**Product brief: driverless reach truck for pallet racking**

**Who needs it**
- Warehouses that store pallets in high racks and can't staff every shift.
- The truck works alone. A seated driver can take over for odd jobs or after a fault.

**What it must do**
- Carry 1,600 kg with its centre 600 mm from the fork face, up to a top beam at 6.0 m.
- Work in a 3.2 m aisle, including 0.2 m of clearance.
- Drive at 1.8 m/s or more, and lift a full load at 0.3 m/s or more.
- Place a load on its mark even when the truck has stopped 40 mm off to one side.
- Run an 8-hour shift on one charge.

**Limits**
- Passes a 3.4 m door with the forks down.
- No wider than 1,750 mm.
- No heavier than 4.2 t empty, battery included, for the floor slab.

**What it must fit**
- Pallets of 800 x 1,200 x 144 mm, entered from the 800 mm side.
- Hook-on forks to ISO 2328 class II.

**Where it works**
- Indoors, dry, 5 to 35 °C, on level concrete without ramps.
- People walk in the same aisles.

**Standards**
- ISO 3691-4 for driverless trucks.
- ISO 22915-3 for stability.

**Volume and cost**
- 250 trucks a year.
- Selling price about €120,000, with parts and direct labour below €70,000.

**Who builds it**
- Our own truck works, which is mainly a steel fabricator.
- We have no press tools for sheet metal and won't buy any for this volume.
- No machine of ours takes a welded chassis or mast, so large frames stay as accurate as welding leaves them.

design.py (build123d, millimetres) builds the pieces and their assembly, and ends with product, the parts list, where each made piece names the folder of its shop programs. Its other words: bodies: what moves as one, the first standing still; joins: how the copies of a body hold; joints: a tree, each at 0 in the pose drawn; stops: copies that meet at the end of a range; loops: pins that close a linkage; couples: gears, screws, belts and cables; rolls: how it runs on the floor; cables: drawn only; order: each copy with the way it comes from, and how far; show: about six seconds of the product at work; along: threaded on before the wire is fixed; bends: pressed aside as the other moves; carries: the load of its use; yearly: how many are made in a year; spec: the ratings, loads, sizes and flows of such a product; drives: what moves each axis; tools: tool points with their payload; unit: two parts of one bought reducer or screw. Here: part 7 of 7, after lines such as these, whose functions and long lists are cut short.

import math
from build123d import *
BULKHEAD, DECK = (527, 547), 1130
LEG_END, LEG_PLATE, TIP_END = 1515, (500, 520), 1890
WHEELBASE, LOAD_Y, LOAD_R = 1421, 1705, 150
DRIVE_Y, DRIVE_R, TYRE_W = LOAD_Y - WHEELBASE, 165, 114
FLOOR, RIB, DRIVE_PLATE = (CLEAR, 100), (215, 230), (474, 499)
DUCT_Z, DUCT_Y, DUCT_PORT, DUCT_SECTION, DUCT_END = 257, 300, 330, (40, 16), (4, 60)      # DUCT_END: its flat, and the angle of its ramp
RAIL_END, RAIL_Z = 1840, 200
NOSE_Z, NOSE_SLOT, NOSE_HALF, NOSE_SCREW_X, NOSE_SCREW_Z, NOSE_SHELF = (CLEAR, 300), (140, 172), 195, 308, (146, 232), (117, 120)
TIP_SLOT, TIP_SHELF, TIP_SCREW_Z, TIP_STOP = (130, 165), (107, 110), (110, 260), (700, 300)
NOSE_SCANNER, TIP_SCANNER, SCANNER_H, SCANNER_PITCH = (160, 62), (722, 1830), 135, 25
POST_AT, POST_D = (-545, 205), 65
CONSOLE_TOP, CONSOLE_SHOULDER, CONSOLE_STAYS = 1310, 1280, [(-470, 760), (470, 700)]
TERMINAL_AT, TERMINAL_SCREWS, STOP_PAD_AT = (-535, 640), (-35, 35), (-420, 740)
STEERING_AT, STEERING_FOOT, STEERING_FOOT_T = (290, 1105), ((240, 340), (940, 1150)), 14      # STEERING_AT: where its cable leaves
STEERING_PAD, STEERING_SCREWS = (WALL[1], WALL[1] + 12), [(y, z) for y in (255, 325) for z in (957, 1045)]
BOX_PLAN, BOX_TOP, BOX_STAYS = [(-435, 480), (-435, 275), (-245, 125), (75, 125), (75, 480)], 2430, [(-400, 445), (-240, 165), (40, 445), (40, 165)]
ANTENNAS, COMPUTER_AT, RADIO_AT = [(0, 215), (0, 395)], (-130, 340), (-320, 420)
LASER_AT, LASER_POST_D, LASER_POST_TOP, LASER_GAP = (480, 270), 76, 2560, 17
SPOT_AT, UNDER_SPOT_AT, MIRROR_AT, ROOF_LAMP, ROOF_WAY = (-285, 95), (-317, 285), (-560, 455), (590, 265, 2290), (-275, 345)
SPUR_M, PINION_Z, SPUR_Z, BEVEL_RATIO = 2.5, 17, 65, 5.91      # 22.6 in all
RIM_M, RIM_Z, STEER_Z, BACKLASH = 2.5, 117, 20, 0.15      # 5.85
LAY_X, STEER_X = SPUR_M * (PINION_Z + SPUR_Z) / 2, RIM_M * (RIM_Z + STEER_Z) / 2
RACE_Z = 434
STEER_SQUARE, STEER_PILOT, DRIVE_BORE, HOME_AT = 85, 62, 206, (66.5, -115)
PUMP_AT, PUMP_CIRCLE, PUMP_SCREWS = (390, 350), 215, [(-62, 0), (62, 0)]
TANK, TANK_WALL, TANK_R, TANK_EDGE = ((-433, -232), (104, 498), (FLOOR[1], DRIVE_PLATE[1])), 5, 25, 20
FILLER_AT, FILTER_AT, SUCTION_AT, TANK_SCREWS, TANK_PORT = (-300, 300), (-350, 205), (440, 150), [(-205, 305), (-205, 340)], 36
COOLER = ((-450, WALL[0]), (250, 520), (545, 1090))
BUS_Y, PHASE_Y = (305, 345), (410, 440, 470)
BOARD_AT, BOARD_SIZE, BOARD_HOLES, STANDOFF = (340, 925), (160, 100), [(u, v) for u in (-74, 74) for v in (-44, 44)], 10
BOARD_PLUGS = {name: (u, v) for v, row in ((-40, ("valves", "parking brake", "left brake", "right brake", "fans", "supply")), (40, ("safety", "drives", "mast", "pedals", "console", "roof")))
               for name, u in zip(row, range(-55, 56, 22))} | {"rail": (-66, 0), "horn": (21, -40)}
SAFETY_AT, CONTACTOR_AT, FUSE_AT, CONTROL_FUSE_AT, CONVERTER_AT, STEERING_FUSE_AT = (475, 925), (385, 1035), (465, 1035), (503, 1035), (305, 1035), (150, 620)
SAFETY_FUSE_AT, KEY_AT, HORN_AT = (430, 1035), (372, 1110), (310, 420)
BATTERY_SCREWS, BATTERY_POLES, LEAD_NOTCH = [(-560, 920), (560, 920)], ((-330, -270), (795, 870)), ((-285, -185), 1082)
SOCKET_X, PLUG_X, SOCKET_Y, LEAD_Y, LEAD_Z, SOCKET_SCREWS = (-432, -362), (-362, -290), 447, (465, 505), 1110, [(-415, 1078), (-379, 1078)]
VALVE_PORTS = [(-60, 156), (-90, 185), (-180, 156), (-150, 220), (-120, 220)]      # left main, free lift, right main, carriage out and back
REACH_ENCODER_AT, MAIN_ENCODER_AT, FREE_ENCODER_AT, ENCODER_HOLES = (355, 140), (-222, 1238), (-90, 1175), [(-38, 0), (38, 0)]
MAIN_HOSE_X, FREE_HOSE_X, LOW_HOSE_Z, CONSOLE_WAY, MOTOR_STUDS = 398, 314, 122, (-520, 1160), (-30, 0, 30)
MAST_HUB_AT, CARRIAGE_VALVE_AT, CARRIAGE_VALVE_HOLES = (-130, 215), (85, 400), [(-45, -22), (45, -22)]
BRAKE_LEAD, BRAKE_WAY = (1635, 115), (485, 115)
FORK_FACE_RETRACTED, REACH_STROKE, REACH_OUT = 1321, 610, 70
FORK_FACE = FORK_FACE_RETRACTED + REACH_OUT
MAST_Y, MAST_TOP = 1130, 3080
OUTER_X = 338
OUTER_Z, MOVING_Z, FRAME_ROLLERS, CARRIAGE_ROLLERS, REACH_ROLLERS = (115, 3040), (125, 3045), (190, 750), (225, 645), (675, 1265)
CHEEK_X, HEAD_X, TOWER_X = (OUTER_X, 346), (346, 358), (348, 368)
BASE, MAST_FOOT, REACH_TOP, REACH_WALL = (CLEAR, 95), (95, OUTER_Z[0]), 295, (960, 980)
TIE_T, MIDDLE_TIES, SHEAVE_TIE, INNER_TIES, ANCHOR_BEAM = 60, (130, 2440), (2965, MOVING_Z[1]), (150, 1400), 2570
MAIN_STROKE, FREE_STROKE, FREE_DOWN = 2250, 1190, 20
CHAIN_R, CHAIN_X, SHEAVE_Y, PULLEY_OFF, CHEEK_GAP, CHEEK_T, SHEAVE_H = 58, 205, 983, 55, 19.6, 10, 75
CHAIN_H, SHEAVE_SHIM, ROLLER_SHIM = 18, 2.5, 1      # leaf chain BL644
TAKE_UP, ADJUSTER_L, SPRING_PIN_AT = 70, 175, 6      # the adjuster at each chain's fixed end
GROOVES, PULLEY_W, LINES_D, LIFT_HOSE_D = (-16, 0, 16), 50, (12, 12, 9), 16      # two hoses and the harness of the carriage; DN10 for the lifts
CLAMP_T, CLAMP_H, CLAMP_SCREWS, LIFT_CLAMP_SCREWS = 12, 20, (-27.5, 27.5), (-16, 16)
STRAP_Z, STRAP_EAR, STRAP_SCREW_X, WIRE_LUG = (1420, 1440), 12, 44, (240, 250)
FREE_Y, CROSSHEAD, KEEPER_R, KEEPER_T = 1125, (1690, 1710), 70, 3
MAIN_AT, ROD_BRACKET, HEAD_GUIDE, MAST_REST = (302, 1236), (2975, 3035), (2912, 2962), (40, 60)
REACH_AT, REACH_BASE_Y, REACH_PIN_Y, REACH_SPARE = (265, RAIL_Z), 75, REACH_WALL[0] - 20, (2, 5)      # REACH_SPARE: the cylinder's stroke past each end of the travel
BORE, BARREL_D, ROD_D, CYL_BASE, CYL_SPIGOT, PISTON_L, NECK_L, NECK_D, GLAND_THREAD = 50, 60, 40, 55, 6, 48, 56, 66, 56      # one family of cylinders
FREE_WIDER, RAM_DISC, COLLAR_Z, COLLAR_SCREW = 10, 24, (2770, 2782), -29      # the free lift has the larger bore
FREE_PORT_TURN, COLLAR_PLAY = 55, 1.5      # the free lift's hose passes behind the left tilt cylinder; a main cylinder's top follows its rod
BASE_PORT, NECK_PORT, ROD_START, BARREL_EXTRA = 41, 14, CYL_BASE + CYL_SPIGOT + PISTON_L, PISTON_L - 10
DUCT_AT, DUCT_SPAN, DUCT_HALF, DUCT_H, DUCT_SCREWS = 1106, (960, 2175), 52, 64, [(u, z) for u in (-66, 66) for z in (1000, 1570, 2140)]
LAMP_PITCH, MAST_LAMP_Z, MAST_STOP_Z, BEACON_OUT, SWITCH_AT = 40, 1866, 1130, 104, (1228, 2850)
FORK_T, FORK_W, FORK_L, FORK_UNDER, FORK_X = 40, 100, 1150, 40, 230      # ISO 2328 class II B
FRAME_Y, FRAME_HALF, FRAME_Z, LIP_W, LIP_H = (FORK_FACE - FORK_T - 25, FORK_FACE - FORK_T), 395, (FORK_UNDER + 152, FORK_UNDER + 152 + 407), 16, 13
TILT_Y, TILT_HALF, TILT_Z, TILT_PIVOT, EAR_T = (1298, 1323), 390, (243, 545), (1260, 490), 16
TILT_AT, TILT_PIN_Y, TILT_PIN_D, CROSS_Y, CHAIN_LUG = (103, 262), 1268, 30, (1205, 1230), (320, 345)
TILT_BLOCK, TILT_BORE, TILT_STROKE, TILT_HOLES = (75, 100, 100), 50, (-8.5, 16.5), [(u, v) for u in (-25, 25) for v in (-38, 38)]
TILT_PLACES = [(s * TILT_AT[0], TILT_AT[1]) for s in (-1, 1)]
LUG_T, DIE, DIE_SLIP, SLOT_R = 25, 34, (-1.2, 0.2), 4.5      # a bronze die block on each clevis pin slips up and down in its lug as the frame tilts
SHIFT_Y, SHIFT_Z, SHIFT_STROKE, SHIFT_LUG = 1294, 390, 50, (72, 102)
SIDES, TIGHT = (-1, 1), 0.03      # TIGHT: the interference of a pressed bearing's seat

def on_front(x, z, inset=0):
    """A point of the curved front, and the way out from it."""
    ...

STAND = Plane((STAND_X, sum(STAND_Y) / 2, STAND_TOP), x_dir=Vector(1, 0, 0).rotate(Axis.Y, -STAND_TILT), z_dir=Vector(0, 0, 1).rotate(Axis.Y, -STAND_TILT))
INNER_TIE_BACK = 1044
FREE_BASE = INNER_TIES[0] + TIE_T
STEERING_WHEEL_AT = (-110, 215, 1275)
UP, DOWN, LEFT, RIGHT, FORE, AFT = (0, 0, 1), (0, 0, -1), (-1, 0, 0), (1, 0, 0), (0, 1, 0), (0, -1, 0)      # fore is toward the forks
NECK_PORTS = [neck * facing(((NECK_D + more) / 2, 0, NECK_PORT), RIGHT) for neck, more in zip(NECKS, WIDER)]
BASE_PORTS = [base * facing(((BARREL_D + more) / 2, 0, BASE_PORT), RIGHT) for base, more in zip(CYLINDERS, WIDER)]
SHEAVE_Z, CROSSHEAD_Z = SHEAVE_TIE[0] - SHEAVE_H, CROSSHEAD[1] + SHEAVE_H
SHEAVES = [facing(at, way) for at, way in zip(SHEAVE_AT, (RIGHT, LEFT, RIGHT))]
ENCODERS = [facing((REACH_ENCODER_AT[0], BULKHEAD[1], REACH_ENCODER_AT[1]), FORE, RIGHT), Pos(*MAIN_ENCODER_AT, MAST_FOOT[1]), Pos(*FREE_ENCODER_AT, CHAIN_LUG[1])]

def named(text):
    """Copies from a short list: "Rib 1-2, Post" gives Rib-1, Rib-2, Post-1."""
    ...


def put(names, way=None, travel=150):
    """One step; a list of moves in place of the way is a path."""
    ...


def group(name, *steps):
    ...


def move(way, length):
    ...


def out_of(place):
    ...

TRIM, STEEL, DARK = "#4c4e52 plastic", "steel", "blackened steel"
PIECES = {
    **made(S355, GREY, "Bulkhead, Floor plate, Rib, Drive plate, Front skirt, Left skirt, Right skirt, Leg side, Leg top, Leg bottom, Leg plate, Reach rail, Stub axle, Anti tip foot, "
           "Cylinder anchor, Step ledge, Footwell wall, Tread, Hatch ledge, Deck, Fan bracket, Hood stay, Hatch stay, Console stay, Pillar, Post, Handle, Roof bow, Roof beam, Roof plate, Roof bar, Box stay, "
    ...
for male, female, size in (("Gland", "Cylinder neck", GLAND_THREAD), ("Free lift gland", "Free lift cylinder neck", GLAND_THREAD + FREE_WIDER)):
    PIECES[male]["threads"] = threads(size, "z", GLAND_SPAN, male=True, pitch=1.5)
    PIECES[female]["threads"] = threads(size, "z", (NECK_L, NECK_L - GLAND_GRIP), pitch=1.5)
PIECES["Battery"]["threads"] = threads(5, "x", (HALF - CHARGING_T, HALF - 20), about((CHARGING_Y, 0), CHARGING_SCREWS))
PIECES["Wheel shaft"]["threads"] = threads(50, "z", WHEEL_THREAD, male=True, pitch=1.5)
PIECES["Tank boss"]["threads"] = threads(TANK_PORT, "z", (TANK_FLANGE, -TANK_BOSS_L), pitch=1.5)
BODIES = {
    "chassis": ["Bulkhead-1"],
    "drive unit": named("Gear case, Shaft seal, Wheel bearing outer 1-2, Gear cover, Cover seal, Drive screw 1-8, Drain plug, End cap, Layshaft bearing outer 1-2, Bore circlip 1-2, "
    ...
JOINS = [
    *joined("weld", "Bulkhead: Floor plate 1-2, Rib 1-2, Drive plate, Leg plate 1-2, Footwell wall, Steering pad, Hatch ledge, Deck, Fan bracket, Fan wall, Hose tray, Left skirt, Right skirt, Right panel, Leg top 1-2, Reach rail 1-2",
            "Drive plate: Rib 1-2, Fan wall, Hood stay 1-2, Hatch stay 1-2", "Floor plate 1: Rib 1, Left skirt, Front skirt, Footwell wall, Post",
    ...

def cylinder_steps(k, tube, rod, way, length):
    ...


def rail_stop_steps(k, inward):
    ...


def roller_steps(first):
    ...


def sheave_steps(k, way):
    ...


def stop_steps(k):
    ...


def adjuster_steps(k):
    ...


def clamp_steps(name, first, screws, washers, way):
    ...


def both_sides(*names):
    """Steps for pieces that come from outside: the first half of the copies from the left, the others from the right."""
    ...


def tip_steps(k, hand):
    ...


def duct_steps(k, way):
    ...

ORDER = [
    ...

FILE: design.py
    # Drive unit
    group("drive unit", put("Gear case"), put("Pinion needle bearing", UP),
          group("wheel shaft", put("Wheel shaft"), put("Shaft seal", RIGHT, 220), put("Wheel bearing inner 1, Wheel bearing outer 1", RIGHT, 220), put("Wheel spacer 1", RIGHT, 220), put("Wheel key", UP)),
          put("@wheel shaft", LEFT, 250), put("Crown wheel", RIGHT), put("Wheel spacer 2", RIGHT),
          group("layshaft", put("Bevel pinion"), put("Pinion shim", UP), put("Layshaft bearing inner 1, Layshaft bearing outer 1", UP), put("Bearing spacer", UP)),
          put("@layshaft", UP, 200), put("Bore circlip 1", UP), put("Bore circlip 2", UP), put("Layshaft bearing inner 2, Layshaft bearing outer 2", UP), put("Spur wheel", UP), put("Layshaft nut", UP),
          group("gear cover", put("Gear cover"), put("Cover seal", LEFT)), put("@gear cover", RIGHT), put("Drive screw 1-8, Drain plug", RIGHT),
          put("Wheel bearing inner 2, Wheel bearing outer 2", RIGHT), put("Wheel shaft nut", RIGHT), put("End cap", RIGHT), put("Lid dowel 1-2", UP),
          group("gear lid", put("Gear lid"), put("Pinion bearing inner, Pinion bearing outer", UP), put("Motor pinion", DOWN), put("Pinion circlip", UP)),
          put("@gear lid", UP), put("Gear lid screw 1-8, Gear breather", UP), put("Gear rim", UP), put("Slewing ring outer, Slewing ring inner", UP), put("Rim screw 1-8", UP),
          put("Motor flange", UP), put("Flange screw 1-8", UP),
          group("drive wheel", put("Drive hub"), put("Drive tyre", LEFT)), put("@drive wheel", LEFT), put("Wheel bolt 1-8", LEFT)),
    put("@drive unit", DOWN, 500), put("Drive unit bolt 1-6", UP, 700),
    group("steering motor", put("Steering motor, Steering motor shaft"), put("Steering pinion", DOWN), put("Pinion washer", DOWN), put("Pinion screw", DOWN)),
    put("@steering motor", [move(UP, 800), move(AFT, 500)]), put("Drive screw 13-16, Steering home sensor", UP, 750), put("Sensor lock nut", UP, 750),
    put("Traction motor, Traction rotor", [move(UP, 620), move(AFT, 500)]), put("Drive screw 9-12", [move(UP, 530), move(AFT, 500)]), put("Parking brake", [move(UP, 200), move(AFT, 500)]), put("Parking brake screw 1-3", UP),
    # Hydraulics and electrics
    group("pump", put("Pump motor"), put("Gear pump", DOWN), put("Drive screw 17-18", DOWN, 200)), put("@pump", [move(UP, 970), move(LEFT, 200), move(AFT, 600)]), put("Flange screw 9-12", UP, 700),
    put("Tank clamp", UP), put("Bracket screw 10-11, Tank breather", UP),
    put("Valve block, Draw wire encoder 1, Reach buffer 1-2", FORE), put("Valve block screw 1-4, Encoder screw 1-2", FORE),
    cylinder_steps(4, "Reach cylinder barrel", "Reach cylinder rod", FORE, 800), put("@cylinder 4", FORE, 900), put("Anchor pin", [move(LEFT, 100), move(AFT, 300)]),
    put("Reach circlip 1", LEFT, 8), put("Reach circlip 2", [move(RIGHT, 8), move(UP, 48), move(LEFT, 150), move(AFT, 300)]), put("Hose fitting 3", [move(UP, 22), move(LEFT, 40), move(AFT, 300)]), put("Hose fitting 4", UP),
    put("Horn", [move(LEFT, 40), move(UP, 190), move(LEFT, 250)]), put("Short unit screw 7-8", LEFT, 30),
    put("Cooling plate", LEFT, 250), put("Cooling plate screw 1-4", LEFT), put("Traction inverter, Pump inverter, Safety controller, Main contactor, Main fuse, Control fuse, Converter, Safety fuse, Board standoff 1-4", LEFT, 250),
    put("Controller board", LEFT, 250), put("Inverter screw 1-8, Unit screw 1-12, Board screw 1-4", LEFT, 250),
    put("Steering fuse", LEFT, 250), put("Short unit screw 5-6", LEFT, 250), put("Key switch", RIGHT), put("Panel nut 8", LEFT, 250),
    # Driver's place and covers
    put("Battery socket, Battery plug", [move(AFT, 20), move(RIGHT, 60), move(AFT, 600)]), put("Cover screw 19-20", AFT, 30),
    put("Post cowl", [move(UP, 60), move(AFT, 300)]), put("Dash", [move(UP, 60), move(FORE, 100), move(UP, 150), move(FORE, 500)]), put("Dash screw 1-2", RIGHT, 20), put("Steering module, Steering module wheel", UP, 100), put("Bracket screw 1-4", [move(RIGHT, 60), move(AFT, 600)]),
    put("Battery, Charging plate, Charging contact 1-2, Pilot contact 1-3", FORE, 500), put("Unit screw 23-26", RIGHT), put("Battery screw 1-2", UP),
    group("left cover", put("Left cover"), put("Cover bracket 1-3", RIGHT), put("Cover tab", FORE), *stop_steps(1)), put("@left cover", [[-75, 0, 120], move(LEFT, 200)]), put("Cover screw 9-11", FORE),
    put("Short cover screw 8", RIGHT, 30),
    group("console", put("Console"), put("Terminal, Terminal bezel, Terminal display", UP), put("Lever console, Screen bracket 1-2, Stop pad", UP), put("Panel washer 6-7, Panel nut 9", DOWN, 250), put("Console screw 3-6, Console screw 7-8", DOWN, 250),
          put("Cover nut 10-11", UP), put("Screen", FORE), put("Console screw 9-10", FORE), put("Cover nut 12-13", AFT)), put("@console", UP, 300), put("Panel washer 4-5", UP), put("Console screw 1-2", UP),
    # Hood, seat and hatch go in last, and come out for service with all else in place
    group("hood", put("Motor hood"), *stop_steps(3)), put("@hood", [move(UP, 255), move(LEFT, 155), move(AFT, 700)]), put("Hood sleeve 1-2", UP),
    group("seat", put("Seat plate"), put("Seat base, Seat cushion, Seat back", UP), put("Seat screw 1-4", DOWN)), put("@seat", [move(UP, 10), move(LEFT, 155), move(AFT, 700)]),
    put("Bracket screw 5-6", UP), put("Bracket screw 9", [move(AFT, 30), move(LEFT, 55), move(AFT, 570)]), put("Bracket screw 7-8", AFT, 600),
    group("hatch", put("Hatch"), put("Pedal unit, Floor mat", UP), put("Short cover screw 9-10", DOWN)), put("@hatch", [move(UP, 150), move(AFT, 600)]), put("Cover screw 21-22", UP),
    # Roof equipment
    group("laser post", put("Laser post"), put("Post foot", DOWN), put("Post flange", UP)), put("@laser post", UP), put("Cover screw 5-8", UP),
    put("Box door", RIGHT), put("Blind grommet 1-3, Cover screw 12-15", RIGHT, 20), put("Cover nut 3-6", LEFT, 12),
    put("Box grommet", RIGHT, 20), put("Post grommet", LEFT, 20), put("Roof grommet", DOWN, 20), put("Spot lamp 1, Spot lamp lens 1", UP), put("Roof screw 1", DOWN), put("Spot lamp 2, Spot lamp lens 2", DOWN), put("Roof screw 2", UP, 250), put("Mirror", DOWN), put("Roof screw 3", UP),
    put("Navigation computer, Radio", UP, 250), put("Short unit screw 1-4", UP, 250),
    group("box lid", put("Box lid"), put("Radio antenna 1-2", UP), put("Short cover screw 5-6", DOWN)), put("@box lid", UP), put("Short cover screw 1-4", UP),
    put("Rod antenna", tuple(STAND.z_dir)), put("Short cover screw 7", tuple(-STAND.z_dir), 30), put("Safety scanner 4", tuple(-STAND.x_dir)), put("Scanner screw 7-8", tuple(STAND.z_dir)),
    *both_sides("Marker lamp 3-4", "Marker lamp screw 5-8"), put("Marker lamp nut 5-6", RIGHT, 30), put("Marker lamp nut 7-8", LEFT, 30), put("Laser spacer 1-3", UP),
    group("laser", put("Laser plate"), put("Navigation laser, Navigation laser window, Navigation laser cap", UP), put("Cover screw 3-4", DOWN)), put("@laser", UP), put("Laser plate screw 1-3", UP),
    # Reach carriage
    group("reach carriage", put("Reach base"), put("Reach wall", UP), put("Rod ear 1-2", AFT), put("Tower 1-2", UP), put("Tower gusset 1-2", UP, 700), *both_sides("Reach side 1-2"), *roller_steps(1),
          put("Mast hub, Wall grommet 1-3", AFT), put("Unit screw 13-14", AFT), put("Draw bolt 1-2", UP)),
    put("@reach carriage", FORE, 1300), put("Rod pin", [move(LEFT, 80), move(UP, 1300)]), put("Reach circlip 3", LEFT, 8), put("Reach circlip 4", RIGHT, 8),
    *rail_stop_steps(1, RIGHT), *rail_stop_steps(2, LEFT),
    # Mast, nested on a bench
    group("carriage", put("Lower cross plate"), put("Chain lug", AFT), put("Carriage side 1", LEFT), put("Carriage side 2", RIGHT), put("Upper cross plate", FORE), *roller_steps(13), *both_sides("Tilt bush 1-2"),
          *(put(f"Tilt cylinder {k}, Tilt cylinder rod {k}", AFT) for k in (1, 2)), put("Tilt cylinder screw 1-8", FORE), put("Chain anchor 3, Draw wire encoder 3", UP), put("Chain anchor nut 6", DOWN), put("Encoder screw 5-6", UP),
          put("Carriage valve", AFT), put("Carriage valve screw 1-2", AFT)),
    group("inner frame", put("Moving upright 3"), put("Inner foot, Inner tie", RIGHT), put("Moving upright 4", RIGHT), put("Inner cap", UP), *roller_steps(9), put("@carriage", DOWN, 700),
          put("Chain anchor 1-2", UP, 100), put("Chain anchor nut 4-5", DOWN, 60), *adjuster_steps(3), *clamp_steps("Hose clamp", 3, "5-6", "12-13", AFT),
          cylinder_steps(3, "Free lift cylinder barrel", "Free lift cylinder rod", UP, 1400), put("@cylinder 3", [move(UP, 500), move(FORE, 300)]), put("Long cylinder screw 1", DOWN),
          put("Cylinder strap", FORE), put("Collar screw 3-4", FORE), put("Free lift hose fitting", out_of(BASE_PORTS[2]), 20), put("Cylinder vent", LEFT, 20),
          group("crosshead", put("Crosshead"), put("Crosshead cheek 1-2", UP)), put("@crosshead", UP), put("Cylinder screw 3", UP), *sheave_steps(3, RIGHT),
          put("Chain keeper", UP), put("Unit screw 15-18", UP)),
    group("middle frame", put("Moving upright 1"), put("Middle tie 1-2, Sheave tie", AFT), put("Moving upright 2", FORE), put("Rod bracket 1-2, Wire lug", FORE), put("Sheave cheek 1-4", DOWN), *roller_steps(5),
          put("@inner frame", DOWN, 3000), put("Inner head roller 1", [move(RIGHT, 30), move(FORE, 150)]), put("Inner head roller 2", [move(LEFT, 30), move(FORE, 150)]), put("Head roller screw 1-2", UP, 40),
          *sheave_steps(1, RIGHT), *sheave_steps(2, LEFT)),
    group("mast", put("Mast foot"), put("Outer upright 1-2", UP), put("Mast rest 1-2", UP), *both_sides("Mast cheek 1-2"), put("Mast head 1", LEFT), put("Head beam, Anchor beam", RIGHT), put("Mast head 2", RIGHT),
          *adjuster_steps(1), *adjuster_steps(2), *clamp_steps("Lift hose clamp", 1, "1-2", "8-9", FORE), *clamp_steps("Hose clamp", 1, "3-4", "10-11", FORE),
          put("Draw wire encoder 2", UP, 100), put("Encoder screw 3-4", UP), put("@middle frame", UP, 3000),
          *(step for k, way in ((1, LEFT), (2, RIGHT)) for step in (
              cylinder_steps(k, f"Main cylinder barrel {k}", f"Main cylinder rod {k}", UP, 2900), put(f"@cylinder {k}", FORE), put(f"Bleed plug {k}", FORE), *duct_steps(k, way))),
          put("Cylinder screw 1-2", DOWN), put("Long cylinder screw 2-3", UP), *both_sides("Collar screw 1-2", "Bracket screw 12-15", "Hose fitting 1-2", "Mast duct screw 1-12", "Mast reference switch 1-2", "Mast switch screw 1-4")),
    put("@mast", FORE, 900), put("Mast shim 1-2", FORE, 250), *both_sides("Mast boss 1-2", "Mast boss bolt 1-8", "Mast foot bolt 1-4"),
    # Tilt frame, fork frame, forks and backrest
    group("tilt frame", put("Tilt plate"), put("Tilt ear 1-2, Tilt rib", AFT), put("Tilt cheek 1-2, Tilt lug 1-2, Switch magnet 1-2", AFT), put("Grease nipple 3-4", DOWN),
          put("Die block 1", [move(RIGHT, 40), move(AFT, 100)]), put("Die block 2", [move(LEFT, 40), move(AFT, 100)]),
          put("Slide pad 1-4", FORE), put("Sideshift cylinder, Sideshift cylinder rod", AFT), put("Flange screw 13-16", AFT)),
    put("@tilt frame", FORE),
    *(step for k, way, back in ((1, LEFT, RIGHT), (2, RIGHT, LEFT)) for step in (
        put(f"Tilt pin {k}", [move(back, 90), move(UP, 75), move(FORE, 300)]), put(f"Pin circlip {2 * k + 5}", back, 8), put(f"Pin circlip {2 * k + 6}", way, 8),
        put(f"Clevis pin {k}", [move(back, 60), move(DOWN, 120), move(FORE, 400)]), put(f"Clevis circlip {2 * k - 1}", back, 8), put(f"Clevis circlip {2 * k}", way, 8))),
    group("fork frame", put("Fork frame"), put("Top hook 1-2, Shift lug", AFT), put("Hook liner 1-2", DOWN, 60), put("Hook liner screw 1-4", DOWN, 60), put("Grease nipple 1-2", UP),
          put("Fork 1", LEFT, 300), put("Fork 2", RIGHT, 300), put("Fork lock screw 1-2", UP)),
    put("@fork frame", [move(UP, 14), move(FORE, 600)]), put("Shift lug screw", [move(RIGHT, 55.5), move(AFT, 30), move(LEFT, 70), move(UP, 400)]), put("Shift hook 1-2", DOWN, 30), put("Fork frame screw 1-4", FORE),

    group("backrest", put("Backrest bar"), put("Backrest rod 1-3", UP), put("Backrest top", UP), *both_sides("Backrest post 1-2", "Camera arm 1-2"), put("Scanner arm", LEFT), put("Sensor plate 1-3", DOWN), put("Backrest gusset", FORE),
          put("Side camera 1-2, Safety scanner 5", DOWN), put("Unit screw 19-22, Scanner screw 9-10", UP), put("Load camera, Load sensor box", FORE), put("Backrest unit screw 1-4", DOWN)),
    put("@backrest", UP, 300), *both_sides("Backrest screw 1-4"),
    # Scanner housings and bumpers
    *tip_steps(1, "Left"), *tip_steps(2, "Right"),
    group("nose", put("Nose"), put("Nose shelf, Nose lid", FORE), put("Safety scanner 1", FORE), put("Scanner screw 1-2", DOWN),
          put("Nose bumper", AFT), put("Cover screw 16-18", AFT), put("Cover nut 7-9", FORE, 20)), put("@nose", AFT),
    *(put(f"Nose screw {2 * k + 1}-{2 * k + 2}", tuple(on_front(s * NOSE_SCREW_X, 0)[1])) for k, s in enumerate(SIDES)),
    put("Left bumper", (-1, -1, 0)), put("Right bumper", (1, -1, 0)), *both_sides("Bumper screw 1-6"),
]


def joint(name, kind, on, moves, at, axis, span=None, **more):
    return {"name": name, "type": kind, "on": on, "moves": moves, "at": list(at), "axis": list(axis), **({"range": list(span)} if span else {}), **more}


FREE_RANGE = (-FREE_DOWN, FREE_STROKE - FREE_DOWN)
SHEAVE_HOSTS = ("middle frame", "middle frame", "crosshead")
JOINTS = [
    joint("steering", "hinge", "chassis", "drive unit", (0, DRIVE_Y, RACE_Z), UP),
    joint("steering pinion", "hinge", "chassis", "steering pinion", (STEER_X, DRIVE_Y, DRIVE_PLATE[1]), UP),
    joint("hand wheel", "hinge", "chassis", "hand wheel", STEERING_WHEEL_AT, UP, holds_by="hand"),
    joint("traction", "hinge", "drive unit", "drive wheel", (0, DRIVE_Y, DRIVE_R), LEFT),
    joint("layshaft", "hinge", "drive unit", "layshaft", (LAY_X, DRIVE_Y, 313), UP),
    joint("traction rotor", "hinge", "drive unit", "traction rotor", (0, DRIVE_Y, 400), UP),
    *(joint(f"{hand} load wheel", "hinge", "chassis", f"{hand} load wheel", (s * (LEG_PLATE[1] + 56), LOAD_Y, LOAD_R), LEFT) for hand, s in zip(("left", "right"), SIDES)),
    joint("reach", "slide", "chassis", "outer frame", (0, sum(REACH_ROLLERS) / 2, RAIL_Z), FORE, (-REACH_OUT, REACH_STROKE - REACH_OUT)),
    joint("main lift", "slide", "outer frame", "middle frame", (0, MAST_Y, sum(FRAME_ROLLERS) / 2), UP, (0, MAIN_STROKE)),
    joint("inner lift", "slide", "middle frame", "inner frame", (0, MAST_Y, sum(FRAME_ROLLERS) / 2), UP, (0, MAIN_STROKE)),
    joint("free lift", "slide", "inner frame", "carriage", (0, MAST_Y, sum(CARRIAGE_ROLLERS) / 2), UP, [2 * v for v in FREE_RANGE]),
    joint("crosshead", "slide", "inner frame", "crosshead", (0, FREE_Y, INNER_TIES[1]), UP, FREE_RANGE),
    joint("tilt", "hinge", "carriage", "tilt frame", (0, *TILT_PIVOT), RIGHT, (-2, 4)),
    *(joint(f"tilt rod {k}", "slide", "carriage", f"tilt rod {k}", (x, CROSS_Y[0], z), FORE, TILT_STROKE) for k, (x, z) in enumerate(TILT_PLACES, 1)),
    *(joint(f"die block {k}", "slide", "tilt frame", f"die block {k}", (x, TILT_PIN_Y, z), UP, DIE_SLIP) for k, (x, z) in enumerate(TILT_PLACES, 1)),
    joint("sideshift", "slide", "tilt frame", "fork frame", (0, FRAME_Y[0], SHIFT_Z), RIGHT, (-SHIFT_STROKE, SHIFT_STROKE)),
    *(joint(f"{name} {k + 1}", "hinge", host, f"{name} {k + 1}", (SHEAVES[k] * Pos(0, 0, off)).position, RIGHT) for k, host in enumerate(SHEAVE_HOSTS) for name, off in (("sheave", 0), ("hose pulley", PULLEY_OFF))),
]


def cable(diameter, start, moves, body="chassis", finish="black rubber"):
    """A cable or hose from a start point. Each move ("x-500", "y420,z700") leads to a corner, which is rounded;
    "r55" sets the radius of the corners that follow, and "@inner_frame" the body that carries them."""
    radius, corners = 3.5 * diameter, [(Vector(start), body, 0)]
    for word in moves.split():
        if word[0] == "@":
            body = word[1:].replace("_", " ")
        elif word[0] == "r":
            radius = float(word[1:])
        else:
            place = dict(zip("xyz", corners[-1][0])) | {part[0]: float(part[1:]) for part in word.split(",")}
            corners.append((Vector(*place.values()), body, radius))
    ways = [(b[0] - a[0]).normalized() for a, b in zip(corners, corners[1:])]
    through = [(corners[0][1], corners[0][0], ways[0])]
    for (corner, body, radius), before, after in zip(corners[1:], ways, ways[1:]):
        back = radius * math.tan(math.radians(before.get_angle(after)) / 2)
        through += [(body, corner - before * back, before), (body, corner + after * back, after)]
    through.append((corners[-1][1], corners[-1][0], ways[-1]))
    through = through[:1] + [b for a, b in zip(through, through[1:]) if (b[1] - a[1]).length > 0.5]
    return {"d": diameter, "finish": finish, "through": [[body, [round(v, 2) for v in point], [round(v, 4) for v in way]] for body, point, way in through]}


def over(body, y, z):
    """Moves up, over a sheave toward the forks, and ready to go down."""
    return f"@{body} r{CHAIN_R} z{z + CHAIN_R} y{y + CHAIN_R}"


def up_the_mast(x, groove):
    """Behind an outer upright, through the clamp on the anchor beam, and over that side's pulley."""
    return f"x{x} y1048 z2020 y{SHEAVE_Y - CHAIN_R},z2200 x{groove},z2420 {over('middle_frame', SHEAVE_Y, SHEAVE_Z)} @inner_frame"


def to_the_carriage(k):
    """The k-th line over the right pulley, through the clamp on the inner tie and over the crosshead's pulley, from the outside in."""
    return (f"{up_the_mast(OUTER_X - 8 + GROOVES[0] - GROOVES[k], CHAIN_X - PULLEY_OFF - GROOVES[k])} r{(60, 47, 31)[k]} z{256 + 17 * k} x{PULLEY_OFF + GROOVES[k]},y{INNER_TIE_BACK - CLAMP_T} "
            f"z1480 @crosshead y{FREE_Y - CHAIN_R},z1700 {over('crosshead', FREE_Y, CROSSHEAD_Z)} @carriage z{CARRIAGE_VALVE_AT[1] + 35}")


def plug(name, beside=0):
    """Where a cable leaves a socket of the controller board."""
    u, v = BOARD_PLUGS[name]
    return COOLER[0][0] - STANDOFF - 2, BOARD_AT[0] - u + beside, BOARD_AT[1] + v


def port(k):
    return VALVE_PORTS[k][0], BULKHEAD[1] + 82, VALVE_PORTS[k][1]


RED, ORANGE_LEAD, ANCHOR_HEAD = "#a82218 plastic", "#d9701c plastic", 42
FREE_PORT, FREE_BEND = ((BASE_PORTS[2] * Pos(0, 0, out)).position for out in (14, (FREE_Y - SHEAVE_Y - CHAIN_R) / math.sin(math.radians(FREE_PORT_TURN)) - (BARREL_D + FREE_WIDER) / 2))
TILT_TOP, TILT_INSIDE = TILT_AT[1] + TILT_BLOCK[1] / 2, TILT_AT[0] - TILT_BLOCK[0] / 2
LOOP_RIGHT, LOOP_LEFT = "y690 r80 x170 @outer_frame y860", "y{} r75 x-375,z{} @outer_frame y860"      # slack for the reach stroke, under the battery

# Rails:  48 V, battery, plug, 350 A fuse and 400 A contactor (70 mm2): traction inverter and pump inverter, whose 450 A and 550 A are phase peaks. They share
#         a battery limit of 330 A: lifting the full load takes 260 A, driving 60 A. Steering motor 20 A behind a 30 A fuse (4 mm2); converter 14 A behind a 20 A fuse and the key switch (2.5 mm2).
#         24 V, converter, 25 A: controller board 11 A at most behind a 15 A fuse; safety controller, scanners and contactor coil 3 A behind a 5 A fuse; the rail 8 A behind a 10 A fuse.
#         With the key off there is no 24 V: the contactor is open, the wheel brakes draw nothing and the spring brake holds the truck.
# Traction motor and pump motor: three phases each from their inverter; encoder and temperature return to its socket.
# Steering motor: its own driver on the drive bus; the rim sensor reports to it.
# Board outputs: six valve coils; parking brake (3 A fuse), left and right wheel brake (2 A each), two fans (1 A) and the horn (1 A), each on its own cable. Inputs: pedals, two pressure sensors.
# Board buses (CAN and 24 V, each with its fuse): drives; console (terminal, levers, steering module); roof (computer, laser, radio, lamps, roof scanner);
#         mast (hub, lift encoders, reference switches, lamps, carriage valve, tilt and shift encoders, cameras, load scanner); the reach encoder hangs on the valve block.
# Safety controller: three floor scanners and eight stop buttons in series, the two on the mast and the driver's pad by cables of their own. It stops the drives by two ways, the contactor
#         and the inverters' safe torque off. Its two contacts in series feed the board's rail for valves and spring brake, and the board then applies the wheel brakes.
CABLES = [
    # Leaf chains BL644 and draw wires
    *(cable(CHAIN_H, (s * CHAIN_X, SHEAVE_Y - CHAIN_R, ANCHOR_BEAM + TIE_T + TAKE_UP + ANCHOR_HEAD), f"{over('middle_frame', SHEAVE_Y, SHEAVE_Z)} @inner_frame z{FREE_BASE + ANCHOR_HEAD}", "outer frame", DARK) for s in SIDES),
    cable(CHAIN_H, (0, FREE_Y - CHAIN_R, INNER_TIES[1] + TIE_T + TAKE_UP + ANCHOR_HEAD), f"{over('crosshead', FREE_Y, CROSSHEAD_Z)} @carriage z{CHAIN_LUG[1] + ANCHOR_HEAD}", "inner frame", DARK),
    cable(1, ENCODERS[0].position + Vector(FORE) * 62, f"@outer_frame y{REACH_WALL[0]}", finish=STEEL),
    cable(1, ENCODERS[1].position + Vector(UP) * 62, f"@middle_frame z{WIRE_LUG[0]}", "outer frame", STEEL),
    cable(1, ENCODERS[2].position + Vector(UP) * 62, f"@inner_frame z{MOVING_Z[1]}", "carriage", STEEL),
    # Hoses: suction, pressure, return, reach out and in
    cable(25, (372, 408, 405), f"y507 x195 x80,z250 x5,y514,z{SUCTION_AT[1]} x-86 x-180,y{SUCTION_AT[0]} x-212"),
    cable(19, (410, 408, 375), "y453 x390,y500,z272 y615 x215 x110,y590,z185 x30"),
    cable(19, (FILTER_AT[0], TANK[1][1] + 45, FILTER_AT[1]), "r57 y602 x-270"),
    cable(10, (REACH_AT[0], REACH_BASE_Y + BASE_PORT, 244), "z280 y575 x200 x110,y562,z226 x30"),
    cable(10, (REACH_AT[0], NECK_PORTS[3].position.Y, 247), "z285 y655 x170 x95,y604,z226 x30"),
    # Hoses: main lift left and right, free lift, carriage out and back, tilt, sideshift
    cable(LIFT_HOSE_D, port(0), f"{LOOP_RIGHT} r50 x-{MAIN_HOSE_X} y{MAIN_AT[1]} x-{CHEEK_X[1]}"),
    cable(LIFT_HOSE_D, port(2), f"{LOOP_LEFT.format(690, LOW_HOSE_Z)} r50 x{MAIN_HOSE_X} y1020 y{MAIN_AT[1]},z{MAST_FOOT[1] + BASE_PORT} x{CHEEK_X[1]}"),
    cable(LIFT_HOSE_D, port(1), f"{LOOP_RIGHT} r50 {up_the_mast(-FREE_HOSE_X, PULLEY_OFF - CHAIN_X)} z{FREE_BASE + BASE_PORT} x{FREE_BEND.X} x{FREE_PORT.X},y{FREE_PORT.Y}"),
    *(cable(LINES_D[k], port(3 + k), f"{LOOP_LEFT.format(690 + 17 * k, 246 + 17 * k)} r42 x100 x200,y935 {to_the_carriage(k)}") for k in (0, 1)),
    *(cable(10, (TILT_AT[0] + u, 1180, 365), f"z{TILT_TOP}", "carriage") for u in (-22, 22)),
    *(cable(10, (TILT_INSIDE, 1188, z), f"x{-TILT_INSIDE}", "carriage", STEEL) for z in (222, 238)),
    cable(8, (50, CROSS_Y[0], 408), "r24 y1236 @tilt_frame x-30,z402 y1265.4", "carriage"),
    cable(8, (75, CROSS_Y[0], 427), "r24 y1236 @tilt_frame x-115,z402 y1265.4", "carriage"),
    # 48 V: battery, with slack to draw it out; plug, fuse, contactor, inverters, motors
    cable(16, (PLUG_X[1], LEAD_Y[0], LEAD_Z), f"r48 x-215 y660 x90 y850 x{BATTERY_POLES[0][1]}", finish=RED),
    cable(16, (PLUG_X[1], LEAD_Y[1], LEAD_Z), f"r48 x-242 y690 x60 y815 x{BATTERY_POLES[0][1]}"),
    cable(16, (SOCKET_X[0], LEAD_Y[0], LEAD_Z), "r48 x-529 z1061", finish=RED),
    cable(16, (-529, 459, 1015), "y391", finish=RED),
    cable(16, (-532, 385, 1055), f"r48 x-590 z960 y{BUS_Y[0]},z850 z745 x-532", finish=RED),
    cable(16, (SOCKET_X[0], LEAD_Y[1], LEAD_Z), f"r48 x-590 z810 y{BUS_Y[1]},z745 x-532"),
    *(cable(16, (-529, y, 737), "z593", finish=finish) for y, finish in zip(BUS_Y, (RED, "black rubber"))),
    *(cable(13, (-531, y, 577), f"z531 x{u} y393,z735", finish=ORANGE_LEAD) for y, u in zip(PHASE_Y, MOTOR_STUDS)),
    *(cable(13, (-532, y, 745), f"x-580 z518 x250 x273,y{PUMP_AT[1] + u},z789", finish=ORANGE_LEAD) for y, u in zip(PHASE_Y, MOTOR_STUDS)),
    # Carriage and backrest
    cable(LINES_D[2], (MAST_HUB_AT[0], 915, 228), f"y883 x60 x180,y945,z239 {to_the_carriage(2)}", "outer frame"),
    cable(5, (TILT_AT[0], 1190, 365), f"z{TILT_TOP}", "carriage"),
    cable(5, (TILT_INSIDE, 1197, 252), f"x{-TILT_INSIDE}", "carriage"),
    cable(5, (95, CROSS_Y[0], 404), "y1250 x5,z412 @tilt_frame y1272", "carriage"),
    cable(5, (29, 1197, 420), "x-38 y1175,z380 x-62", "carriage"),
    cable(8, (105, CROSS_Y[0], 420), "y1262 z560 x20,z690 @fork_frame y1304,z835 x200 y1333", "carriage"),
    cable(5, (150, 1333, 815), "y1311 x-420 z1020 x-485", "fork frame"),
    cable(5, (137, 1338, 800), "x-85", "fork frame"),
    *(cable(5, (x, 1333, 795), f"y1311 x{s * 420} z572 x{s * 620} z490 y1260 x{s * 667} y1282", "fork frame") for s, x in zip(SIDES, (150, 370))),
    # Leg tips: junction box to scanner, scanner to stop button
    *(cable(5, (s * 731, 1672, DUCT_Z), f"y1710 z205 x{s * TIP_SCANNER[0]},y1745 y1780") for s in SIDES),
    *(cable(5, (s * TIP_STOP[0], 1781, 225), f"y1760 z{TIP_STOP[1]} y{TIP_END - 27}") for s in SIDES),
    # Mast hub to the lift encoder, and up each duct to lamp, beacon and reference switch
    cable(4, (MAST_HUB_AT[0], 940, 181), f"z{LOW_HOSE_Z} x{MAIN_ENCODER_AT[0]} y1210", "outer frame"),
    *(cable(6, (MAST_HUB_AT[0] + 6 * s, 915, 216), f"y890 x{MAST_HUB_AT[0] + 60 * s} z303 x{s * 372} y1042 z880 y1088,z935 x{s * 360},z1050 z1700 y{DUCT_AT},z1780 z{MAST_LAMP_Z - 4} x{s * 410}",
            "outer frame") for s in SIDES),
    *(cable(5, (s * 410, DUCT_AT, MAST_LAMP_Z + 4), f"x{s * 374} z2200 x{s * 407}", "outer frame") for s in SIDES),
    *(cable(4, (s * 407, DUCT_AT, 2220), f"x{s * 364} y1168 z{SWITCH_AT[1]} y{SWITCH_AT[0] - 35}", "outer frame") for s in SIDES),
    # Roof harness, up inside the post to the computer
    cable(10, plug("roof"), f"x{POST_AT[0]} y{POST_AT[1]} z2275 y325 x-300 y305,z2385 x-130 z2339"),
    # Computer to radio and antennas, laser, scanner, marker lamps and spots
    cable(5, (-135, 375, 2339), "z2365 x-310,y420 z2304"),
    *(cable(3, (-325, y, 2304), f"z2405 x{x - 25},y{to} z{BOX_TOP}") for y, (x, to) in zip((414, 427), ANTENNAS)),
    cable(3, (-333, 420, 2304), "z2315 y375 z2285 x-460 y520 z2483 x-499 y531"),
    cable(5, (-125, 325, 2339), f"z2360 x40 z2265 y{LASER_AT[1] - 1.2} x{LASER_AT[0]} z2577 y365 z2615 y345"),
    cable(5, (-135, 365, 2339), "z2360 x-330 z2285 x-470 y470 z2412 x-549 y490"),
    cable(4, (-135, 355, 2339), f"z2355 x-335 z{ROOF_LAMP[2]} x-575 y{ROOF_LAMP[1]} x-{ROOF_LAMP[0]}"),
    cable(4, (-125, 335, 2339), f"z2368 x48 z2265 y{LASER_AT[1] + 3.5} x330 x400,y350 x570 y{ROOF_LAMP[1] + 20},z{ROOF_LAMP[2]} y{ROOF_LAMP[1]} x{ROOF_LAMP[0]}"),
    cable(4, (-135, 345, 2339), f"z2355 x-290 y315,z2288 x-450 y{SPOT_AT[1]},z2276 x-296"),
    cable(4, (-135, 335, 2339), "z2355 x-250 x-275,y345,z2300 z2133 x-317 y307"),
    # Control fuse, key switch and converter; 24 V to the board, and through its fuses to the safety controller; its outputs to board, contactor coil and inverters
    cable(6, (-529, 471, 1015), "y503 x-502", finish=RED),
    cable(5, (-502, 503, 1055), f"x-550 y440,z1085 y405,z{KEY_AT[1]} y{KEY_AT[0] + 5} x-485", finish=RED),
    cable(5, (-485, KEY_AT[0] - 5, KEY_AT[1]), "x-550 y330 y295,z1040 x-505", finish=RED),
    cable(5, (-528, 345, 753), "z800 x-535,y295,z900 z1030 x-505"),
    cable(7, (-505, 315, 1030), "x-535 z985 x-500,y285,z940 z885 x-462"),
    cable(6, (-505, 315, 1040), f"x-548 y345,z985 y{SAFETY_FUSE_AT[0]} z1030 x-500"),
    cable(6, (-500, SAFETY_FUSE_AT[0], 1041), "x-570 y463,z930 x-545"),
    cable(5, plug("safety"), "x-565 z920 y463 x-545"),
    cable(4, (-545, 475, 930), "x-560 z975 y405 x-500 z999"),
    cable(6, plug("rail"), "x-575 y469,z930 x-545"),
    cable(4, (-545, 481, 918), "x-562 z880 y395,z845 x-534"),
    cable(4, (-534, 375, 845), "x-550 z685 x-534"),
    # Drive bus, motor sensors, steering motor, rim sensor, parking brake
    cable(5, plug("drives"), "x-555 y405,z838 x-534"),
    cable(5, (-534, 385, 838), "x-555 y405,z678 x-534"),
    cable(6, (-526, 297, 585), f"y270 x-486,y235,z640 y{STEERING_FUSE_AT[0] + 6}", finish=RED),
    cable(6, (-486, STEERING_FUSE_AT[0], 594), "z535 y375 x-130 x-60,y398,z515 x110 x162,y375 z747 y352", finish=RED),
    cable(6, (-528, 345, 577), "z550 x-465 y425 z505 x180 z747 y352"),
    cable(5, (-534, 385, 678), "x-555 z523 x-130 x-60,y398,z528 x120 x162,z680 z762 y352"),
    cable(5, (-534, 365, 678), "x-555 z525 x-105 x-70,y420,z640 z795 x0 y393"),
    cable(5, (-534, 365, 838), "x-562 y396,z640 z505 x230 z849 y350 x274"),
    cable(4, (HOME_AT[0], DRIVE_Y + HOME_AT[1], 522), "z805 x180 y370 z762 y352"),
    cable(5, plug("parking brake"), "x-545 y420,z800 z620 y455,z560 z520 x60 z855 x0,y400 y359"),
    # Wheel brakes, fans, horn, valves, reach encoder, mast hub
    cable(5, plug("left brake"), f"x-485 y400,z873 y515 z760 y495,z520 z{BRAKE_WAY[1]} y{BRAKE_LEAD[0]} x-{LEG_PLATE[1]}"),
    cable(5, plug("right brake"), f"x-500 y390,z873 y515 z320 x-400 y522,x-340,z300 x445 z200 x{BRAKE_WAY[0]},y480 z{BRAKE_WAY[1]} y{BRAKE_LEAD[0]} x{LEG_PLATE[1]}"),
    cable(4, plug("fans", -3), "x-510 y365 x-600 z485"),
    cable(4, plug("fans", 3), "x-480 x-525,z865 y485 z535 x-425 y520 x558 z795 y380"),
    cable(4, plug("horn"), f"x-485 y300,z872 y262 x-462,y242 z{HORN_AT[1]} y{HORN_AT[0] - 38}"),
    cable(9, plug("valves"), "x-510 x-520,y470,z878 y512 z245 x-305 z160 y600 x-270"),
    cable(5, (30, 560, 150), "x70 x250,y580,z125 x295,z140 x327"),
    cable(9, plug("mast"), "x-545 z895 y495 z830 x-475 z500 y513,z400 z205 x-400 y690 r80 x170 @outer_frame y860 r32 x-130 y915"),
    # Safety chain: floor scanners and stop buttons
    cable(6, (-545, 487, 920), f"x-570 z{DUCT_Z} y{DUCT_PORT - 4} x-643 y1626 x-706"),
    cable(6, (-545, 475, 920), "x-605 y160 x-520 z240 x-470,y105 x-425,y98 x-255,y80 x-215,y62 x110"),
    cable(6, (210, 62, 240), f"x240 y150,z{DUCT_Z} x330 x575,y220 y{DUCT_PORT - 4} x643 y1626 x706"),
    cable(5, (-545, 487, 930), "x-590 y469,z1135 x-610"),
    cable(5, (-610, 459, 1135), "x-590 x-605,y400,z1090 z525 y355 x-95 y180 z789 y135 x4 y115"),
    cable(5, (14, 115, 789), "y135 z505 x495 y285 x615 y380 z1130 x585,z1165 z1200 x610"),
    cable(5, (-545, 481, 935), f"x-570 z{CONSOLE_WAY[1]} x{CONSOLE_WAY[0] + 6.5} y600 x{STOP_PAD_AT[0]},y{STOP_PAD_AT[1]},z1200 z{CONSOLE_SHOULDER - 27}"),
    cable(6, (-545, 481, 925), "x-566 y505,z880 x-490,z840 z205 x-412 y704 r68 x156 @outer_frame y846 r21 x-150 z303 x-379 y1042 z880 y1100,z950 "
                               f"x-362,z1060 z{MAST_STOP_Z} x-383"),
    cable(5, (-383, 1111, MAST_STOP_Z), f"x-362 z1060 x-379,z950 y1049,z875 z297.5 y970 x379 y1042 z880 y{DUCT_AT},z950 x362,z1060 z{MAST_STOP_Z} x383", "outer frame"),
    # Driver's controls
    cable(5, plug("pedals"), "x-540 z665 y390 z530 x-375 z550"),
    cable(5, plug("console", -3), f"x-490 y255,z1000 z{STEERING_AT[1]} y{STEERING_AT[0]} x{STEERING_PAD[1]}"),
    cable(6, plug("console", 3), "x-484 y345,z985 z1160 x-520,y450 y640 x-539,z1230 z1280"),
    cable(5, (-531, 640, 1280), "z1255 x80,y680 z1310"),
]

product = {
    "name": "Automated reach truck, 1.6 t",
    "yearly": 250,
    "pieces": PIECES,
    "bodies": BODIES,
    "joins": JOINS,
    "joints": JOINTS,
    "couples": [
        {"follows": "steering pinion", "drive": "steering", "ratio": -RIM_Z / STEER_Z, "between": ["Steering pinion-1", "Gear rim-1"]},
        {"follows": "layshaft", "drive": "traction", "ratio": -BEVEL_RATIO, "between": ["Bevel pinion-1", "Crown wheel-1"], "unit": True},
        {"follows": "traction rotor", "drive": "layshaft", "ratio": -SPUR_Z / PINION_Z, "between": ["Motor pinion-1", "Spur wheel-1"]},
        {"follows": "inner lift", "drive": "main lift", "ratio": 1, "cable": True},
        {"follows": "crosshead", "drive": "free lift", "ratio": 0.5, "cable": True},
    ],
    "loops": [{"between": [f"die block {k}", f"tilt rod {k}"], "at": [x, TILT_PIN_Y, z], "axis": list(RIGHT)} for k, (x, z) in enumerate(TILT_PLACES, 1)],
    "stops": [{"joint": "reach", "at": -REACH_OUT, "between": ["Reach side-1", "Reach buffer-1"]}, {"joint": "reach", "at": REACH_STROKE - REACH_OUT, "between": ["Roller-2", "Reach buffer-3"]},
              {"joint": "main lift", "at": 0, "between": ["Moving upright-1", "Mast rest-1"]}],
    "bends": [list(pair) for pair in zip(named("Reach buffer 1-4"), named("Reach side 1-2, Roller 2, Roller 4"))],
    # Cylinders are rated at 200 bar and peak at the relief valve's 210; the reach at the 70 bar of its own relief, reaching out. A cylinder's "brake" is its load-holding valve
    # Both main cylinders lift together, both tilt cylinders push together, and the rating is that of the pair; "by" names the left one
    # Free lift and main lift have a valve each, which the controller opens in turn; with full load they take 134 and 178 bar.
    # When the forks are set down the lift pressure falls, and the controller stops lowering before a chain goes slack.
    "drives": [
        {"joint": "traction", "by": ["Traction motor-1", "Traction rotor-1"], "rated": 620, "peak": 1500, "speed": 695, "brake": True, "with": "steering"},
        {"joint": "steering", "by": ["Steering motor-1", "Steering motor shaft-1"], "rated": 1100, "peak": 1600, "speed": 30},
        {"joint": "reach", "by": ["Reach cylinder barrel-1", "Reach cylinder rod-1"], "rated": 13000, "peak": 13700, "speed": 250, "brake": True},
        {"joint": "main lift", "by": ["Main cylinder barrel-1", "Main cylinder rod-1"], "rated": 50000, "peak": 52700, "speed": 175, "brake": True},
        {"joint": "free lift", "by": ["Free lift cylinder barrel-1", "Free lift cylinder rod-1"], "rated": 28000, "peak": 29600, "speed": 350, "brake": True},
        {"joint": "tilt", "by": ["Tilt cylinder-1", "Tilt cylinder rod-1"], "rated": 17500, "peak": 18800, "speed": 3, "brake": True},
        {"joint": "sideshift", "by": ["Sideshift cylinder-1", "Sideshift cylinder rod-1"], "rated": 26000, "peak": 28300, "speed": 50, "brake": True},
    ],
    "tools": [{"on": "Fork-2", "at": [FORK_X, FORK_FACE + 600, FORK_UNDER + FORK_T], "payload_kg": 1600}],
    "rolls": {"along": list(FORE), "wheels": [["traction", "Drive tyre-1"], ["left load wheel", "Load tyre-1"], ["right load wheel", "Load tyre-2"]], "driven_by": "traction"},
    "carries": [{"on": ["Fork-1", "Fork-2"], "newtons": 15700}, {"on": ["Seat cushion-1"], "newtons": 1200}],
    "cables": CABLES,
    "order": ORDER,
    "show": [{"move": {"steering": 40}, "seconds": 0.5}, {"move": {"steering": 0}, "seconds": 0.5}, {"move": {"traction": 200, "free lift": 2 * FREE_RANGE[1]}, "seconds": 1.6},
             {"move": {"main lift": 1200}, "seconds": 1.2}, {"move": {"reach": REACH_STROKE - REACH_OUT, "sideshift": 40}, "seconds": 1}, {"move": {"main lift": 1250, "tilt": 3}, "seconds": 0.5},
             {"move": {"reach": -REACH_OUT, "sideshift": 0}, "seconds": 1}, {"move": {"main lift": 0}, "seconds": 1}, {"move": {"free lift": 400, "traction": 0}, "seconds": 1.2}],
    # Watts and hours are the mean of a shift with its waits; lifting and driving without a pause takes 4 kW and lasts 6 hours
    "spec": {"grams": 3691000, "volts": 48, "watts": 3000, "run_hours": 8,
             "loads": [{"in": f"{name} cylinder barrel-1", "bar": 200} for name in ("Main", "Free lift", "Reach")]},
}
